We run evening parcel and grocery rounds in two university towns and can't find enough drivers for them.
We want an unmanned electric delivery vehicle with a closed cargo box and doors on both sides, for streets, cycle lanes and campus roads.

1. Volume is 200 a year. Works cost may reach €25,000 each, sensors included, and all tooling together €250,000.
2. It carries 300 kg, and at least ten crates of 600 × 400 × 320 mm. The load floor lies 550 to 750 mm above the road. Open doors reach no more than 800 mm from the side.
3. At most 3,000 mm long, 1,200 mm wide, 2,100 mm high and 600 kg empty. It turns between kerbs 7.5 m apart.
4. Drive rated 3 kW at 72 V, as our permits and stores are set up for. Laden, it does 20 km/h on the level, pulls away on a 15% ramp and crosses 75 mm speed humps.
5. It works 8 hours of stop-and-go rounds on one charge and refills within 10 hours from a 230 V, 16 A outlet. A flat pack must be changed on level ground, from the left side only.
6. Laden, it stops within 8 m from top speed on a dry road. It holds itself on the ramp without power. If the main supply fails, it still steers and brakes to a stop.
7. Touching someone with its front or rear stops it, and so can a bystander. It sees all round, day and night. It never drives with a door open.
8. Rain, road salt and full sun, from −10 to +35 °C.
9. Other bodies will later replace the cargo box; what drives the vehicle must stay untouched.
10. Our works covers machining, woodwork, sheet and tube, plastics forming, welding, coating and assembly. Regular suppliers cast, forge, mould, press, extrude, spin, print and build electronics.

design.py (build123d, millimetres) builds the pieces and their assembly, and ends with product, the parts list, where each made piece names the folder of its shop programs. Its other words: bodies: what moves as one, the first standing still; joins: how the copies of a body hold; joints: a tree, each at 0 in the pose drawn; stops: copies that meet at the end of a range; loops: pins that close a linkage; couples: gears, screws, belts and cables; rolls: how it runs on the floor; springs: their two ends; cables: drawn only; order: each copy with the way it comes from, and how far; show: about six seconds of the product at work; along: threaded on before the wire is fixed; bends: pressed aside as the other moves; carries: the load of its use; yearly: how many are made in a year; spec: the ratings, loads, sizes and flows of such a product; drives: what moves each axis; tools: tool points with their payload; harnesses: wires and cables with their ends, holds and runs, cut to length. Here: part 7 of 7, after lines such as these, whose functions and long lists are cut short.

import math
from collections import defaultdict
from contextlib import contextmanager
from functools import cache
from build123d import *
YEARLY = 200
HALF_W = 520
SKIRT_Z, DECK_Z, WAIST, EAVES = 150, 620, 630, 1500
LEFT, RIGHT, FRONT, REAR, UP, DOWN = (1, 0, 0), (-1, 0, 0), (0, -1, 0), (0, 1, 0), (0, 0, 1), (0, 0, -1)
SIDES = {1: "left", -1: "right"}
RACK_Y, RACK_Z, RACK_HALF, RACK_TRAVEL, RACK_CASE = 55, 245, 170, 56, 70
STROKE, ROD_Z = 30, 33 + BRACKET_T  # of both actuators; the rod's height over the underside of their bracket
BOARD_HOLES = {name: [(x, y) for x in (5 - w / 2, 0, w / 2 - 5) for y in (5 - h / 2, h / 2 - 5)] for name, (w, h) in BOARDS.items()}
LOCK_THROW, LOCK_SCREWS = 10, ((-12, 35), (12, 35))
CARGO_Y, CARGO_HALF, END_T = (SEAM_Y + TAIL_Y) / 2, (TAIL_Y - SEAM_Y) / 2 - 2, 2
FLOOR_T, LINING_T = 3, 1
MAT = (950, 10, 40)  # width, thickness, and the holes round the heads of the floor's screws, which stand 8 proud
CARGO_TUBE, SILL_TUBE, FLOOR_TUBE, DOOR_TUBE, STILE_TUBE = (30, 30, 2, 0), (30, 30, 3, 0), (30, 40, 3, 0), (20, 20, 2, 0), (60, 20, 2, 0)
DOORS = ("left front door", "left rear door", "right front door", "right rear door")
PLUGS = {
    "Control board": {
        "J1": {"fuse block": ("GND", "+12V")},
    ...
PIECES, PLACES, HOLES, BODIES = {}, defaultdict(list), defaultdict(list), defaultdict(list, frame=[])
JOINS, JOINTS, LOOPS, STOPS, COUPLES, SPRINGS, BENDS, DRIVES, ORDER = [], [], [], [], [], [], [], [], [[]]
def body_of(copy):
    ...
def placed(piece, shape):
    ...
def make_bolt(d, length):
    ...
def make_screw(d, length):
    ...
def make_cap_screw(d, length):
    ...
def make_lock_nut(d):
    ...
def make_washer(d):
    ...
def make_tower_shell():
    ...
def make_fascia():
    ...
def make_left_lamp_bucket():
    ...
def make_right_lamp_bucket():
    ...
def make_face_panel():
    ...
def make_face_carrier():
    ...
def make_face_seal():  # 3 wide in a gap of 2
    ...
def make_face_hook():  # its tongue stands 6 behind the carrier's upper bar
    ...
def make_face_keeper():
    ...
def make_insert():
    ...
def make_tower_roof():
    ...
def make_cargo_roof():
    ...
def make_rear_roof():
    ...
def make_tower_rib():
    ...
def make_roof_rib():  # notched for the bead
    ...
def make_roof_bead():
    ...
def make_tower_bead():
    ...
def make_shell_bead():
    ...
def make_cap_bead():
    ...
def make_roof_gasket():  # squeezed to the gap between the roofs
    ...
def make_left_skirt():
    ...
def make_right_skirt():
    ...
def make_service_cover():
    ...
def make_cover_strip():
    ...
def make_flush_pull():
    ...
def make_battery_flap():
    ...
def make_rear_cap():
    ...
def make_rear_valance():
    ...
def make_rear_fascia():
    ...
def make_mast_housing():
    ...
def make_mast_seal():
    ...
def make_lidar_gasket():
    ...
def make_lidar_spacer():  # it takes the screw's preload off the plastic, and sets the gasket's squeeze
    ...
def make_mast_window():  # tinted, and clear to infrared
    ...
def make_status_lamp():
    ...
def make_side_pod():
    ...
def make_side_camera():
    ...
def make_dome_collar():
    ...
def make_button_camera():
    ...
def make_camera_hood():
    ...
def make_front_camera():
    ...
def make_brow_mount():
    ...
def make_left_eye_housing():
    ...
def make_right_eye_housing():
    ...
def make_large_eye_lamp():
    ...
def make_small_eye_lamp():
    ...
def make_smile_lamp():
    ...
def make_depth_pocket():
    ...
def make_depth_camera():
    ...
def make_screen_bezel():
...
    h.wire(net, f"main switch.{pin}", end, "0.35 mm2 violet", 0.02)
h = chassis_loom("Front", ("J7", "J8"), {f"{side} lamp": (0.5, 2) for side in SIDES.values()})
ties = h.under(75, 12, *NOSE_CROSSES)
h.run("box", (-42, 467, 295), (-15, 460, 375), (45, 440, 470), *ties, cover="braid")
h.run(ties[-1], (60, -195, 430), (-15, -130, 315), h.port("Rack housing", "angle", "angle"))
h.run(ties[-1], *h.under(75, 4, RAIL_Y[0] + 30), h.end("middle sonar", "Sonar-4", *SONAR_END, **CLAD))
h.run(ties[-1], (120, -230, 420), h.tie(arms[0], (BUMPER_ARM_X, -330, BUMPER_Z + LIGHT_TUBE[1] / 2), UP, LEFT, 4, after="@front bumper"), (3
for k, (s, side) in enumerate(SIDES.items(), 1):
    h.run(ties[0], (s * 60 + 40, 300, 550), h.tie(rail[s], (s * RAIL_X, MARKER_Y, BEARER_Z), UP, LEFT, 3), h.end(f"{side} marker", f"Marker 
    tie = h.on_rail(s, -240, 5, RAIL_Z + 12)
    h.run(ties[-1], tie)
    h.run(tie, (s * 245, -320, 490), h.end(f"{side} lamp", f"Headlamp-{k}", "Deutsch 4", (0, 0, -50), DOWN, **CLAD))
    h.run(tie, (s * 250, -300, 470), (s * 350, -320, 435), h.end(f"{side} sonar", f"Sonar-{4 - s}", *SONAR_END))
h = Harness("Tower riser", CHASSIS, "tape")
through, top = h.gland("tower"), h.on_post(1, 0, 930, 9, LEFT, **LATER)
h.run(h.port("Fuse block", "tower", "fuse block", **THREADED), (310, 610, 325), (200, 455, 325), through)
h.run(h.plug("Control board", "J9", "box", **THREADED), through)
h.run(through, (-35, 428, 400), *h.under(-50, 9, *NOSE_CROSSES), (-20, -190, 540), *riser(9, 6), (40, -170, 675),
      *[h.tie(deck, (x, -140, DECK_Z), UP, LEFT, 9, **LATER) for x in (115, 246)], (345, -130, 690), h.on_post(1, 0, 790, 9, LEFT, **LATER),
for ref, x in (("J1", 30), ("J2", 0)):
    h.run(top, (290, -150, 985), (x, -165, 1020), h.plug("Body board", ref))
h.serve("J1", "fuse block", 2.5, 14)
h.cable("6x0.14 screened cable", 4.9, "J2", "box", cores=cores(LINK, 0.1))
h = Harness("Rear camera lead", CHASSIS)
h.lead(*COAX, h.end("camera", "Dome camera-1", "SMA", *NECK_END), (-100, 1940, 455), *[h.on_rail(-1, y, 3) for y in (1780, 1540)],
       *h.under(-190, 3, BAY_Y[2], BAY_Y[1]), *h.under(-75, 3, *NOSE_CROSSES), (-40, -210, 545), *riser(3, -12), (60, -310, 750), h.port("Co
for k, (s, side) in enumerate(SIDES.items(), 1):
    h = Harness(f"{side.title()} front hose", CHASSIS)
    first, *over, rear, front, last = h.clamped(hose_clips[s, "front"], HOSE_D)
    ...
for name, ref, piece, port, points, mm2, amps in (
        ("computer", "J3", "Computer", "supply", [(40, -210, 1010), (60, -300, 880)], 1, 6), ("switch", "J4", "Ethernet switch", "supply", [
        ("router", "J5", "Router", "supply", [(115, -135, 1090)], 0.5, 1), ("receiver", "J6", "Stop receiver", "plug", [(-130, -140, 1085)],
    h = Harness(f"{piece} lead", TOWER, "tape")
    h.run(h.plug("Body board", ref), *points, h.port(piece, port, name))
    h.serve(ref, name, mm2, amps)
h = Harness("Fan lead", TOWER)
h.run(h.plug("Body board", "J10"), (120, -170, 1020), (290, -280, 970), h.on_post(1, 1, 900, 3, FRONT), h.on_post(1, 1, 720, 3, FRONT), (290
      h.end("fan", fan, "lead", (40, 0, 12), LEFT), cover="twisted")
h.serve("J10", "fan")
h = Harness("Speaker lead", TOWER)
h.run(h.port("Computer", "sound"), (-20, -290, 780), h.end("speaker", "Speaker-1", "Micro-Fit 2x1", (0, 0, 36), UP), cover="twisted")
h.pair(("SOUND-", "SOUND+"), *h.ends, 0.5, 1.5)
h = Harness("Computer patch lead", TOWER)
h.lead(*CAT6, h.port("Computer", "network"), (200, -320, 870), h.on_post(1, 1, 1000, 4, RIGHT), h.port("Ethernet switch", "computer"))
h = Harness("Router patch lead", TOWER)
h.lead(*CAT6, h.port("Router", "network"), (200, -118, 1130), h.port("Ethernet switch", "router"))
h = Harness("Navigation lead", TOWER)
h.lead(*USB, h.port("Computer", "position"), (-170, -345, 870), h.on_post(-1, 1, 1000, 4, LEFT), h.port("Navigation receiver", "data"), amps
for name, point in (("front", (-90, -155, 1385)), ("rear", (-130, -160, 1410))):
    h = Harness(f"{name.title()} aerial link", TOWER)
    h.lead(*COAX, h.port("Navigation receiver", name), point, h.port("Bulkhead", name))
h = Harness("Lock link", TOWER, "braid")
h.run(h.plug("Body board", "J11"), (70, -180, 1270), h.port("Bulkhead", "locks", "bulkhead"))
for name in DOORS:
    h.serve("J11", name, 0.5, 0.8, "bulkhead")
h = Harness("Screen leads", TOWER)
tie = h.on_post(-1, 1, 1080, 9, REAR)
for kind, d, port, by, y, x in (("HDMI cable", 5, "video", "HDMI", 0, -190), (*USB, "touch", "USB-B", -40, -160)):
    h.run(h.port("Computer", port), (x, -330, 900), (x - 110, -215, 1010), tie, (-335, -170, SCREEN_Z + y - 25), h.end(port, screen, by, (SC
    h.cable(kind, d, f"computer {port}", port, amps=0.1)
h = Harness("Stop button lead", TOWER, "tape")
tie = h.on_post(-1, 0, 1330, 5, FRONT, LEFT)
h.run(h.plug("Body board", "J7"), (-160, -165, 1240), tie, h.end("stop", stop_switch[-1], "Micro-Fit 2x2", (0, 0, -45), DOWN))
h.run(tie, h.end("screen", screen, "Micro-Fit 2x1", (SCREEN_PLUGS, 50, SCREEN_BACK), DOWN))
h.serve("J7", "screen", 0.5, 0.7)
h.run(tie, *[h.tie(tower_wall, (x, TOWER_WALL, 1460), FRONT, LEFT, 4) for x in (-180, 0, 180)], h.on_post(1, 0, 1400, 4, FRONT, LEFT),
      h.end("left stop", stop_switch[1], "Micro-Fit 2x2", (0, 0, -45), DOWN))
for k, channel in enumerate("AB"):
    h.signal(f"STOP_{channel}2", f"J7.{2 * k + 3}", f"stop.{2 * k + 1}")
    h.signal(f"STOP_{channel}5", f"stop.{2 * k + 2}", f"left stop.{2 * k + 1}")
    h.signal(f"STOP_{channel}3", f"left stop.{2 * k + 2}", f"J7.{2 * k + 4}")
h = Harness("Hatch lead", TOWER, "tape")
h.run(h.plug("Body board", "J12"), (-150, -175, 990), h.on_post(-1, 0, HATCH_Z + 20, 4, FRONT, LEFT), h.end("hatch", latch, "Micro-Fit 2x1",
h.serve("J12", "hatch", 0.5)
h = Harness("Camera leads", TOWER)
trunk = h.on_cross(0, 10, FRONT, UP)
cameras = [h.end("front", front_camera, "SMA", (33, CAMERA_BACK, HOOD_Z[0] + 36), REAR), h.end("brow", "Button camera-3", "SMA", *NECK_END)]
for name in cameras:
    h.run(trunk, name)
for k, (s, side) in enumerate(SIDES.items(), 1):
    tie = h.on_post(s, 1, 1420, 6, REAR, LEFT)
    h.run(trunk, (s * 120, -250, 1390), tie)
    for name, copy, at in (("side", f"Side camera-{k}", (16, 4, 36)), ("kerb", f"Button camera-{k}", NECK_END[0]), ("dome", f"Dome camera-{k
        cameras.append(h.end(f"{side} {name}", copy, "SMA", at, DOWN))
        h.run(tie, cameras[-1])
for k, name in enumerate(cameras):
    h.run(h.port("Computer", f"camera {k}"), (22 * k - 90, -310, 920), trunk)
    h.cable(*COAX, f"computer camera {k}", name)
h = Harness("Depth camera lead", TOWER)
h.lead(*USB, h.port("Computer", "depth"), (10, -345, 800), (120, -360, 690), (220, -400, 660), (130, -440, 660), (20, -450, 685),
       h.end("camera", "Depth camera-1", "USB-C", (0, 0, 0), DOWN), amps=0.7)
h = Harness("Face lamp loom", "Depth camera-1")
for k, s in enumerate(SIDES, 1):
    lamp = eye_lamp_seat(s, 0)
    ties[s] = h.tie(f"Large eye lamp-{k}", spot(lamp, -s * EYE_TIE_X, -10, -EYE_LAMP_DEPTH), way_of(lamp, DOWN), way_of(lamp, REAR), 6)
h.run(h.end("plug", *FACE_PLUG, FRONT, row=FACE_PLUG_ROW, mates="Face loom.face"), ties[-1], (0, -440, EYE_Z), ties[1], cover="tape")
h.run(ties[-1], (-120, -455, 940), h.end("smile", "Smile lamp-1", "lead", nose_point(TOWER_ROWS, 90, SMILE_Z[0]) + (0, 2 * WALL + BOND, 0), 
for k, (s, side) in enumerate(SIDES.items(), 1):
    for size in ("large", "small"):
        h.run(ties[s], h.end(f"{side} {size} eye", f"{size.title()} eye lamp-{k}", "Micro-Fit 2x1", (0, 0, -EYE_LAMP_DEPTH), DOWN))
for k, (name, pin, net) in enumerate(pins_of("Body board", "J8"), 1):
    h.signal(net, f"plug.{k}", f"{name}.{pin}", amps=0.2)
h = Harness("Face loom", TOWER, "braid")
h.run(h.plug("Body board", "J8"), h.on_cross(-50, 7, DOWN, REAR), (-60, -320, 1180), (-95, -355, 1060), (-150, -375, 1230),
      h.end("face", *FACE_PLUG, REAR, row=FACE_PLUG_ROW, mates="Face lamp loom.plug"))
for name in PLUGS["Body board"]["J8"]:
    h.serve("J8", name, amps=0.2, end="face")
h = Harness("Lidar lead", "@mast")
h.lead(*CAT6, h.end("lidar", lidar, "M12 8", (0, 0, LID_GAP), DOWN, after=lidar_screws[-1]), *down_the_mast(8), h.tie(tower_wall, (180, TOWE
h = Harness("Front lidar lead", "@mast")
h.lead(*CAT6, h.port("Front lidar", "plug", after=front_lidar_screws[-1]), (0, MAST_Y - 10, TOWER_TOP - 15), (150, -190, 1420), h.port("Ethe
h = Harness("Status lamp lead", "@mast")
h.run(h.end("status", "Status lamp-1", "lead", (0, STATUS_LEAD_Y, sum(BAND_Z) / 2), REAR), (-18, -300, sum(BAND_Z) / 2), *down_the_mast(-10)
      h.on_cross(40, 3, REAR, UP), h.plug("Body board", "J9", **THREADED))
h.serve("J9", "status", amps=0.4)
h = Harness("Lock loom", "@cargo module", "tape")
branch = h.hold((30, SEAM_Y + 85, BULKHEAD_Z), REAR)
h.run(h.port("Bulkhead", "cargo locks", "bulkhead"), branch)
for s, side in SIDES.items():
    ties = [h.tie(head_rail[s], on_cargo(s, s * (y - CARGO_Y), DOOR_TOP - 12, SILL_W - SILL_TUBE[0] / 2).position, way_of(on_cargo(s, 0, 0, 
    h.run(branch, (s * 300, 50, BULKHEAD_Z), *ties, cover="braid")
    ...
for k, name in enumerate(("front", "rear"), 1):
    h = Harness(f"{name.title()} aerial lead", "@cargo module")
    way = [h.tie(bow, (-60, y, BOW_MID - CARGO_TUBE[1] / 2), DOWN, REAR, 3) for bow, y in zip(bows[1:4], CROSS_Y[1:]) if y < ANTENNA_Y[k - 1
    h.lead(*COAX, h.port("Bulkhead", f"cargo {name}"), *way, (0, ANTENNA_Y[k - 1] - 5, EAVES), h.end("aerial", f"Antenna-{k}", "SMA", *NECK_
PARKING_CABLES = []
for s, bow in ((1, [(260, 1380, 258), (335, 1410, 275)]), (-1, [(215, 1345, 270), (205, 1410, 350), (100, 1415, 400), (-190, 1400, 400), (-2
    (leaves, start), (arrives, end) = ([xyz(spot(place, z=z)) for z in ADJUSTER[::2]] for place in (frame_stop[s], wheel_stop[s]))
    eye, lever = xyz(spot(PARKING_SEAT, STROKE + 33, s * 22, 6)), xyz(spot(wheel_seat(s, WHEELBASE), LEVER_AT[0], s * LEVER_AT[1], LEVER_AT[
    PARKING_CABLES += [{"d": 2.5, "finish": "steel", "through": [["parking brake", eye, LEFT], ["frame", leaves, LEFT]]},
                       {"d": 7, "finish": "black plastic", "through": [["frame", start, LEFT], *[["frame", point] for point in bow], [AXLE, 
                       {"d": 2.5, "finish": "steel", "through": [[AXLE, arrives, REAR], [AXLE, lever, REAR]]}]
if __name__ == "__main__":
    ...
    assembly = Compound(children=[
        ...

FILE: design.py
        *placed("Brake link", make_brake_link()),  # Brake link
        *placed("Bolt M6x25", make_bolt(6, 25)),  # Bolt M6x25
        *placed("Lock nut M6", make_lock_nut(6)),  # Lock nut M6
        *placed("Parking bracket", make_parking_bracket()),  # Parking bracket
        *placed("Parking actuator", make_parking_actuator()),  # Parking actuator
        *placed("Parking actuator rod", make_parking_actuator_rod()),  # Parking actuator rod
        *placed("Screw M6x12", make_screw(6, 12)),  # Screw M6x12
        *placed("Equaliser", make_equaliser()),  # Equaliser
        *placed("Cable adjuster", make_cable_adjuster()),  # Cable adjuster
        *placed("Adjuster nut", make_adjuster_nut()),  # Adjuster nut
        *placed("Bolt M6x20", make_bolt(6, 20)),  # Bolt M6x20
        *placed("Screw M6x20", make_screw(6, 20)),  # Screw M6x20
        *placed("Electrical tray", make_electrical_tray()),  # Electrical tray
        *placed("Drive controller", make_drive_controller()),  # Drive controller
        *placed("Clinch nut M5", make_clinch_nut(5)),  # Clinch nut M5
        *placed("Screw M5x10", make_screw(5, 10)),  # Screw M5x10
        *placed("Converter", make_converter()),  # Converter
        *placed("Charger", make_charger()),  # Charger
        *placed("Backup module", make_backup_module()),  # Backup module
        *placed("Electrical box", make_electrical_box()),  # Electrical box
        *placed("Box corner bar", make_box_corner_bar()),  # Box corner bar
        *placed("Box corner lip", make_box_corner_lip()),  # Box corner lip
        *placed("Clinch nut M4", make_clinch_nut(4)),  # Clinch nut M4
        *placed("Standoff", make_standoff()),  # Standoff
        *placed("Control board", make_control_board()),  # Control board
        *placed("Screw M3x6", make_screw(3, 6)),  # Screw M3x6
        *placed("Gland M20", make_gland(20)),  # Gland M20
        *placed("Gland M25", make_gland(25)),  # Gland M25
        *placed("Gland nut M20", make_gland_nut(20)),  # Gland nut M20
        *placed("Gland nut M25", make_gland_nut(25)),  # Gland nut M25
        *placed("Loom socket", make_loom_socket()),  # Loom socket
        *placed("Loom plug", make_loom_plug()),  # Loom plug
        *placed("Loom nut", make_loom_nut()),  # Loom nut
        *placed("Steering driver", make_steering_driver()),  # Steering driver
        *placed("Screw M5x12", make_screw(5, 12)),  # Screw M5x12
        *placed("Brake driver", make_brake_driver()),  # Brake driver
        *placed("Fuse block", make_fuse_block()),  # Fuse block
        *placed("Contactor", make_contactor()),  # Contactor
        *placed("Breaker", make_breaker()),  # Breaker
        *placed("Busbar", make_busbar()),  # Busbar
        *placed("Rivet nut M5", make_rivet_nut(5)),  # Rivet nut M5
        *placed("Screw M5x16", make_screw(5, 16)),  # Screw M5x16
        *placed("Battery frame", make_battery_frame()),  # Battery frame
        *placed("Backup battery", make_backup_battery()),  # Backup battery
        *placed("Battery strap", make_battery_strap()),  # Battery strap
        *placed("Battery pad", make_battery_pad()),  # Battery pad
        *placed("Terminal fuse", make_terminal_fuse()),  # Terminal fuse
        *placed("Earth stud", make_earth_stud()),  # Earth stud
        *placed("Cable clamp", make_cable_clamp()),  # Cable clamp
        *placed("Slide channel", make_slide_channel()),  # Slide channel
        *placed("Slide runner", make_slide_runner()),  # Slide runner
        *placed("Slide shim", make_slide_shim()),  # Slide shim
        *placed("Drawer", make_drawer()),  # Drawer
        *placed("Drawer front", make_drawer_front()),  # Drawer front
        *placed("Pin keeper", make_pin_keeper()),  # Pin keeper
        *placed("Battery flap", make_battery_flap()),  # Battery flap
        *placed("Flush pull", make_flush_pull()),  # Flush pull
        *placed("Screw M6x10", make_screw(6, 10)),  # Screw M6x10
        *placed("Battery", make_battery()),  # Battery
        *placed("Screw M6x14", make_screw(6, 14)),  # Screw M6x14
        *placed("Socket plate", make_socket_plate()),  # Socket plate
        *placed("Battery socket", make_battery_socket()),  # Battery socket
        *placed("Pin lock", make_pin_lock()),  # Pin lock
        *placed("Locking pin", make_locking_pin()),  # Locking pin
        *placed("Washer M6", make_washer(6)),  # Washer M6
        *placed("Hose clip", make_hose_clip()),  # Hose clip
        *placed("Arch liner", make_arch_liner()),  # Arch liner
        *placed("Wheel", make_wheel()),  # Wheel
        *placed("Tyre valve", make_tyre_valve()),  # Tyre valve
        *placed("Tyre", make_tyre()),  # Tyre
        *placed("Wheel nut", make_wheel_nut()),  # Wheel nut
        *placed("Hub cap", make_hub_cap()),  # Hub cap
        *placed("Bumper bar", make_bumper_bar()),  # Bumper bar
        *placed("Bumper arm", make_bumper_arm()),  # Bumper arm
        *placed("Bumper foot", make_bumper_foot()),  # Bumper foot
        *placed("Touch strip", make_touch_strip()),  # Touch strip
        *placed("Lock nut M8", make_lock_nut(8)),  # Lock nut M8
        *placed("Rear bumper bar", make_rear_bumper_bar()),  # Rear bumper bar
        *placed("Rear bumper arm", make_rear_bumper_arm()),  # Rear bumper arm
        *placed("Rear touch strip", make_rear_touch_strip()),  # Rear touch strip
        *placed("Tail sleeve", make_tail_sleeve()),  # Tail sleeve
        *placed("Bolt M8x50", make_bolt(8, 50)),  # Bolt M8x50
        *placed("Terminal lid", make_terminal_lid()),  # Terminal lid
        *placed("Box gasket", make_box_gasket()),  # Box gasket
        *placed("Lid spacer", make_lid_spacer()),  # Lid spacer
        *placed("Box lid", make_box_lid()),  # Box lid
        *placed("Screw M4x10", make_screw(4, 10)),  # Screw M4x10
        *placed("Left skirt", make_left_skirt()),  # Left skirt
        *placed("Skirt pad", make_skirt_pad()),  # Skirt pad
        *placed("Skirt bracket", make_skirt_bracket()),  # Skirt bracket
        *placed("Arch pad", make_arch_pad()),  # Arch pad
        *placed("Sill bracket", make_sill_bracket()),  # Sill bracket
        *placed("Marker lamp", make_marker_lamp()),  # Marker lamp
        *placed("Panel nut", make_panel_nut()),  # Panel nut
        *placed("Main switch", make_main_switch()),  # Main switch
        *placed("Cover strip", make_cover_strip()),  # Cover strip
        *placed("Right skirt", make_right_skirt()),  # Right skirt
        *placed("Service cover", make_service_cover()),  # Service cover
        *placed("Rear fascia", make_rear_fascia()),  # Rear fascia
        *placed("Sonar", make_sonar()),  # Sonar
        *placed("Dome camera", make_dome_camera()),  # Dome camera
        *placed("Rear valance", make_rear_valance()),  # Rear valance
        *placed("Tail lamp", make_tail_lamp()),  # Tail lamp
        *placed("Fascia bracket", make_fascia_bracket()),  # Fascia bracket
        *placed("Fascia stay", make_fascia_stay()),  # Fascia stay
        *placed("Fascia", make_fascia()),  # Fascia
        *placed("Left lamp bucket", make_left_lamp_bucket()),  # Left lamp bucket
        *placed("Headlamp", make_headlamp()),  # Headlamp
        *placed("Headlamp ring", make_headlamp_ring()),  # Headlamp ring
        *placed("Low beam lens", make_low_beam_lens()),  # Low beam lens
        *placed("High beam lens", make_high_beam_lens()),  # High beam lens
        *placed("Right lamp bucket", make_right_lamp_bucket()),  # Right lamp bucket
        *placed("Belly plate", make_belly_plate()),  # Belly plate
        *placed("Rivet nut M10", make_rivet_nut(10)),  # Rivet nut M10
        *placed("Deck", make_deck()),  # Deck
        *placed("Washer M5", make_washer(5)),  # Washer M5
        *placed("Grommet", make_grommet()),  # Grommet
        *placed("Floor seal", make_floor_seal()),  # Floor seal
        *placed("Fan", make_fan()),  # Fan
        *placed("Fan rotor", make_fan_rotor()),  # Fan rotor
        *placed("Screw M4x30", make_screw(4, 30)),  # Screw M4x30
        *placed("Speaker", make_speaker()),  # Speaker
        *placed("Screw M5x8", make_screw(5, 8)),  # Screw M5x8
        *placed("Tower foot", make_tower_foot()),  # Tower foot
        *placed("Rear tower post", make_rear_tower_post()),  # Rear tower post
        *placed("Front tower post", make_front_tower_post()),  # Front tower post
        *placed("Tower rail", make_tower_rail()),  # Tower rail
        *placed("Mast cross", make_mast_cross()),  # Mast cross
        *placed("Tower cross", make_tower_cross()),  # Tower cross
        *placed("Tower wall", make_tower_wall()),  # Tower wall
        *placed("Body board", make_body_board()),  # Body board
        *placed("Ethernet switch", make_ethernet_switch()),  # Ethernet switch
        *placed("Router", make_router()),  # Router
        *placed("Navigation receiver", make_navigation_receiver()),  # Navigation receiver
        *placed("Stop receiver", make_stop_receiver()),  # Stop receiver
        *placed("Bulkhead", make_bulkhead()),  # Bulkhead
        *placed("Shelf", make_shelf()),  # Shelf
        *placed("Computer", make_computer()),  # Computer
        *placed("Bearer sleeve", make_bearer_sleeve()),  # Bearer sleeve
        *placed("Bolt M8x55", make_bolt(8, 55)),  # Bolt M8x55
        *placed("Tower shell", make_tower_shell()),  # Tower shell
        *placed("Shell bracket", make_shell_bracket()),  # Shell bracket
        *placed("Side pod", make_side_pod()),  # Side pod
        *placed("Side camera", make_side_camera()),  # Side camera
        *placed("Dome collar", make_dome_collar()),  # Dome collar
        *placed("Screw M4x12", make_screw(4, 12)),  # Screw M4x12
        *placed("Button camera", make_button_camera()),  # Button camera
        *placed("Stop switch", make_stop_switch()),  # Stop switch
        *placed("Stop button", make_stop_button()),  # Stop button
        *placed("Screen bezel", make_screen_bezel()),  # Screen bezel
        *placed("Screen case", make_screen_case()),  # Screen case
        *placed("Screen glass", make_screen_glass()),  # Screen glass
        *placed("Charge well", make_charge_well()),  # Charge well
        *placed("Charge inlet", make_charge_inlet()),  # Charge inlet
        *placed("Push latch", make_push_latch()),  # Push latch
        *placed("Latch nut", make_latch_nut()),  # Latch nut
        *placed("Hatch", make_hatch()),  # Hatch
        *placed("Hatch hinge", make_hatch_hinge()),  # Hatch hinge
        *placed("Latch plate", make_latch_plate()),  # Latch plate
        *placed("Hatch pin", make_hatch_pin()),  # Hatch pin
        *placed("Camera hood", make_camera_hood()),  # Camera hood
        *placed("Front camera", make_front_camera()),  # Front camera
        *placed("Face carrier", make_face_carrier()),  # Face carrier
        *placed("Face keeper", make_face_keeper()),  # Face keeper
        *placed("Tower ceiling", make_tower_ceiling()),  # Tower ceiling
        *placed("Brow mount", make_brow_mount()),  # Brow mount
        *placed("Tower roof", make_tower_roof()),  # Tower roof
        *placed("Tower rib", make_tower_rib()),  # Tower rib
        *placed("Mast seal", make_mast_seal()),  # Mast seal
        *placed("Shell bead", make_shell_bead()),  # Shell bead
        *placed("Tower bead", make_tower_bead()),  # Tower bead
        *placed("Mast housing", make_mast_housing()),  # Mast housing
        *placed("Lidar gasket", make_lidar_gasket()),  # Lidar gasket
        *placed("Lidar bridge", make_lidar_bridge()),  # Lidar bridge
        *placed("Lidar spacer", make_lidar_spacer()),  # Lidar spacer
        *placed("Lidar base", make_lidar_base()),  # Lidar base
        *placed("Lidar window", make_lidar_window()),  # Lidar window
        *placed("Lidar cap", make_lidar_cap()),  # Lidar cap
        *placed("Mast bracket", make_mast_bracket()),  # Mast bracket
        *placed("Cap screw M6x16", make_cap_screw(6, 16)),  # Cap screw M6x16
        *placed("Front lidar", make_front_lidar()),  # Front lidar
        *placed("Cap screw M5x50", make_cap_screw(5, 50)),  # Cap screw M5x50
        *placed("Mast window", make_mast_window()),  # Mast window
        *placed("Status lamp", make_status_lamp()),  # Status lamp
        *placed("Mast sleeve", make_mast_sleeve()),  # Mast sleeve
        *placed("Bolt M6x40", make_bolt(6, 40)),  # Bolt M6x40
        *placed("Camera bracket", make_camera_bracket()),  # Camera bracket
        *placed("Screen bracket", make_screen_bracket()),  # Screen bracket
        *placed("Wall seal", make_wall_seal()),  # Wall seal
        *placed("Bulkhead seal", make_bulkhead_seal()),  # Bulkhead seal
        *placed("Roof gasket", make_roof_gasket()),  # Roof gasket
        *placed("Face panel", make_face_panel()),  # Face panel
        *placed("Face seal", make_face_seal()),  # Face seal
        *placed("Face hook", make_face_hook()),  # Face hook
        *placed("Left eye housing", make_left_eye_housing()),  # Left eye housing
        *placed("Large eye lamp", make_large_eye_lamp()),  # Large eye lamp
        *placed("Small eye lamp", make_small_eye_lamp()),  # Small eye lamp
        *placed("Right eye housing", make_right_eye_housing()),  # Right eye housing
        *placed("Smile lamp", make_smile_lamp()),  # Smile lamp
        *placed("Depth pocket", make_depth_pocket()),  # Depth pocket
        *placed("Insert", make_insert()),  # Insert
        *placed("Depth camera", make_depth_camera()),  # Depth camera
        *placed("Deck plug", make_deck_plug()),  # Deck plug
        *placed("Cargo sill", make_cargo_sill()),  # Cargo sill
        *placed("Floor cross", make_floor_cross()),  # Floor cross
        *placed("Cargo post", make_cargo_post()),  # Cargo post
        *placed("Corner sill", make_corner_sill()),  # Corner sill
        *placed("Head rail", make_head_rail()),  # Head rail
        *placed("Cant rail", make_cant_rail()),  # Cant rail
        *placed("Roof bow", make_roof_bow()),  # Roof bow
        *placed("Floor bead", make_floor_bead()),  # Floor bead
        *placed("Cargo floor", make_cargo_floor()),  # Cargo floor
        *placed("Sill seal", make_sill_seal()),  # Sill seal
        *placed("Head flashing", make_head_flashing()),  # Head flashing
        *placed("Side panel", make_side_panel()),  # Side panel
        *placed("Jamb plate", make_jamb_plate()),  # Jamb plate
        *placed("Jamb seal", make_jamb_seal()),  # Jamb seal
        *placed("Hinge stile", make_hinge_stile()),  # Hinge stile
        *placed("Door rail", make_door_rail()),  # Door rail
        *placed("Lock rail", make_lock_rail()),  # Lock rail
        *placed("Right lock stile", make_right_lock_stile()),  # Right lock stile
        *placed("Hinge leaf", make_hinge_leaf()),  # Hinge leaf
        *placed("Hinge socket", make_hinge_socket()),  # Hinge socket
        *placed("Door skin", make_door_skin()),  # Door skin
        *placed("Handle", make_handle()),  # Handle
        *placed("Door lining", make_door_lining()),  # Door lining
        *placed("Door magnet", make_door_magnet()),  # Door magnet
        *placed("Door switch", make_door_switch()),  # Door switch
        *placed("Rivet nut M4", make_rivet_nut(4)),  # Rivet nut M4
        *placed("Strike bush", make_strike_bush()),  # Strike bush
        *placed("Lock case", make_lock_case()),  # Lock case
        *placed("Lock bolt", make_lock_bolt()),  # Lock bolt
        *placed("Door stay", make_door_stay()),  # Door stay
        *placed("Rivet nut M8", make_rivet_nut(8)),  # Rivet nut M8
        *placed("Stay pin", make_stay_pin()),  # Stay pin
        *placed("Left lock stile", make_left_lock_stile()),  # Left lock stile
        *placed("Meeting seal", make_meeting_seal()),  # Meeting seal
        *placed("Gutter", make_gutter()),  # Gutter
        *placed("Header", make_header()),  # Header
        *placed("Eaves bead", make_eaves_bead()),  # Eaves bead
        *placed("Front wall", make_front_wall()),  # Front wall
        *placed("Cargo ceiling", make_cargo_ceiling()),  # Cargo ceiling
        *placed("Roof bead", make_roof_bead()),  # Roof bead
        *placed("Cargo roof", make_cargo_roof()),  # Cargo roof
        *placed("Roof rib", make_roof_rib()),  # Roof rib
        *placed("Antenna", make_antenna()),  # Antenna
        *placed("Rear roof", make_rear_roof()),  # Rear roof
        *placed("Floor sleeve", make_floor_sleeve()),  # Floor sleeve
        *placed("Washer M10", make_washer(10)),  # Washer M10
        *placed("Screw M10x65", make_screw(10, 65)),  # Screw M10x65
        *placed("Cargo mat", make_cargo_mat()),  # Cargo mat
        *placed("Rear wall", make_rear_wall()),  # Rear wall
        *placed("Rear cap", make_rear_cap()),  # Rear cap
        *placed("Cap stay", make_cap_stay()),  # Cap stay
        *placed("Cap bead", make_cap_bead()),  # Cap bead
        *placed("Tie mount", make_tie_mount()),  # Tie mount
    ])

RIGHT_DOORS, WISHBONES = DOORS[2:], [f"{side} lower wishbone" for side in SIDES.values()]
product = {
    "name": "Autonomous delivery vehicle", "yearly": YEARLY, "pieces": PIECES, "bodies": BODIES, "joins": JOINS, "joints": JOINTS, "loops": LOOPS, "stops": STOPS,
    "couples": COUPLES, "springs": SPRINGS, "bends": BENDS, "drives": DRIVES, "order": ORDER[0], "harnesses": HARNESSES,
    # Rails: 72 V, 45 A from the battery over the 63 A breaker and the contactor to the drive controller; 72 V, 15 A to the converter and 12 A from the charger;
    #   72 V over the pack's 5 A fuse to the controller's key input, which precharges its link: the control board closes the contactor only when the link is within 5 V of the pack.
    #   13.8 V, 72 A from the converter, or 80 A from the backup battery over its fuse and module, to the fuse block: steering and brake drivers 30 A each, both boards 15 A each.
    #   The main switch at "service" arms the backup module alone, so that the drawer's pins can be drawn with the pack off; at "run" its second pole closes the pack's own contactor;
    #   off, all is dead once the computer has shut down.
    #   230 V, 5 A from the inlet to the charger, whose earth goes on to the frame.
    # Drive motor and encoder: drive controller, motor cables. Motor brake, parking actuator (bridge), drawer pins: control board, rear loom.
    # Steering motor and brake actuator: their drivers, by their own cables. Angle sensor, range sensors, lamps: control board, front and rear looms.
    # Door locks and door switches (lock loom), face lamps (face loom), fan, screen: body board. Cameras: computer. Lidars: Ethernet switch. Aerials: navigation receiver.
    # Both touch strips, both stop buttons and the radio stop lie in series in two channels; either force-guided relay opens the contactor, drops the motor brake
    #   and takes the steering's torque once the vehicle stands. A pressed strip is bridged only to creep away from it. An open door, drawer or charging hatch blocks driving, so far by software alone.
    "cables": PARKING_CABLES,
    "rolls": {"along": FRONT, "wheels": [[body_of(f"Tyre-{k}"), f"Tyre-{k}"] for k in (1, 2, 3, 4)], "driven_by": "left rear wheel"},  # both rear wheels drive
    "tools": [{"on": floor, "at": [0, CARGO_Y, DECK_Z + FLOOR_TUBE[1] + FLOOR_T + MAT[1]], "payload_kg": 300}],
    "carries": [{"on": [floor], "newtons": 3000}],
    "spec": {"size": [2 * HALF_W, 2650, 1840], "grams": 500000, "volts": 72, "watts": 3000, "run_hours": 8,
             "loads": [{"joint": "steering", "newtons": 4000}, {"joint": "brake", "newtons": 2500}, {"joint": DOORS[2], "newtons": 150}]},
    "show": [{"move": {"differential": 360}, "seconds": 2},
             {"move": {"steering": RACK_TRAVEL, **dict.fromkeys(WISHBONES, 0.8)}, "seconds": 0.6}, {"move": {"steering": -RACK_TRAVEL}, "seconds": 1},
             {"move": {"steering": 0, **dict.fromkeys(WISHBONES, 0), "brake": STROKE, "parking brake": STROKE}, "seconds": 0.6},
             {"move": {f"{name} lock": LOCK_THROW for name in RIGHT_DOORS}, "light": True, "seconds": 0.4},
             {"move": {name: 100 for name in RIGHT_DOORS}, "seconds": 1.3}, {"move": {name: 0 for name in RIGHT_DOORS}, "seconds": 1.2},
             {"move": {"brake": 0, "parking brake": 0, **{f"{name} lock": 0 for name in RIGHT_DOORS}}, "seconds": 0.4}],
}
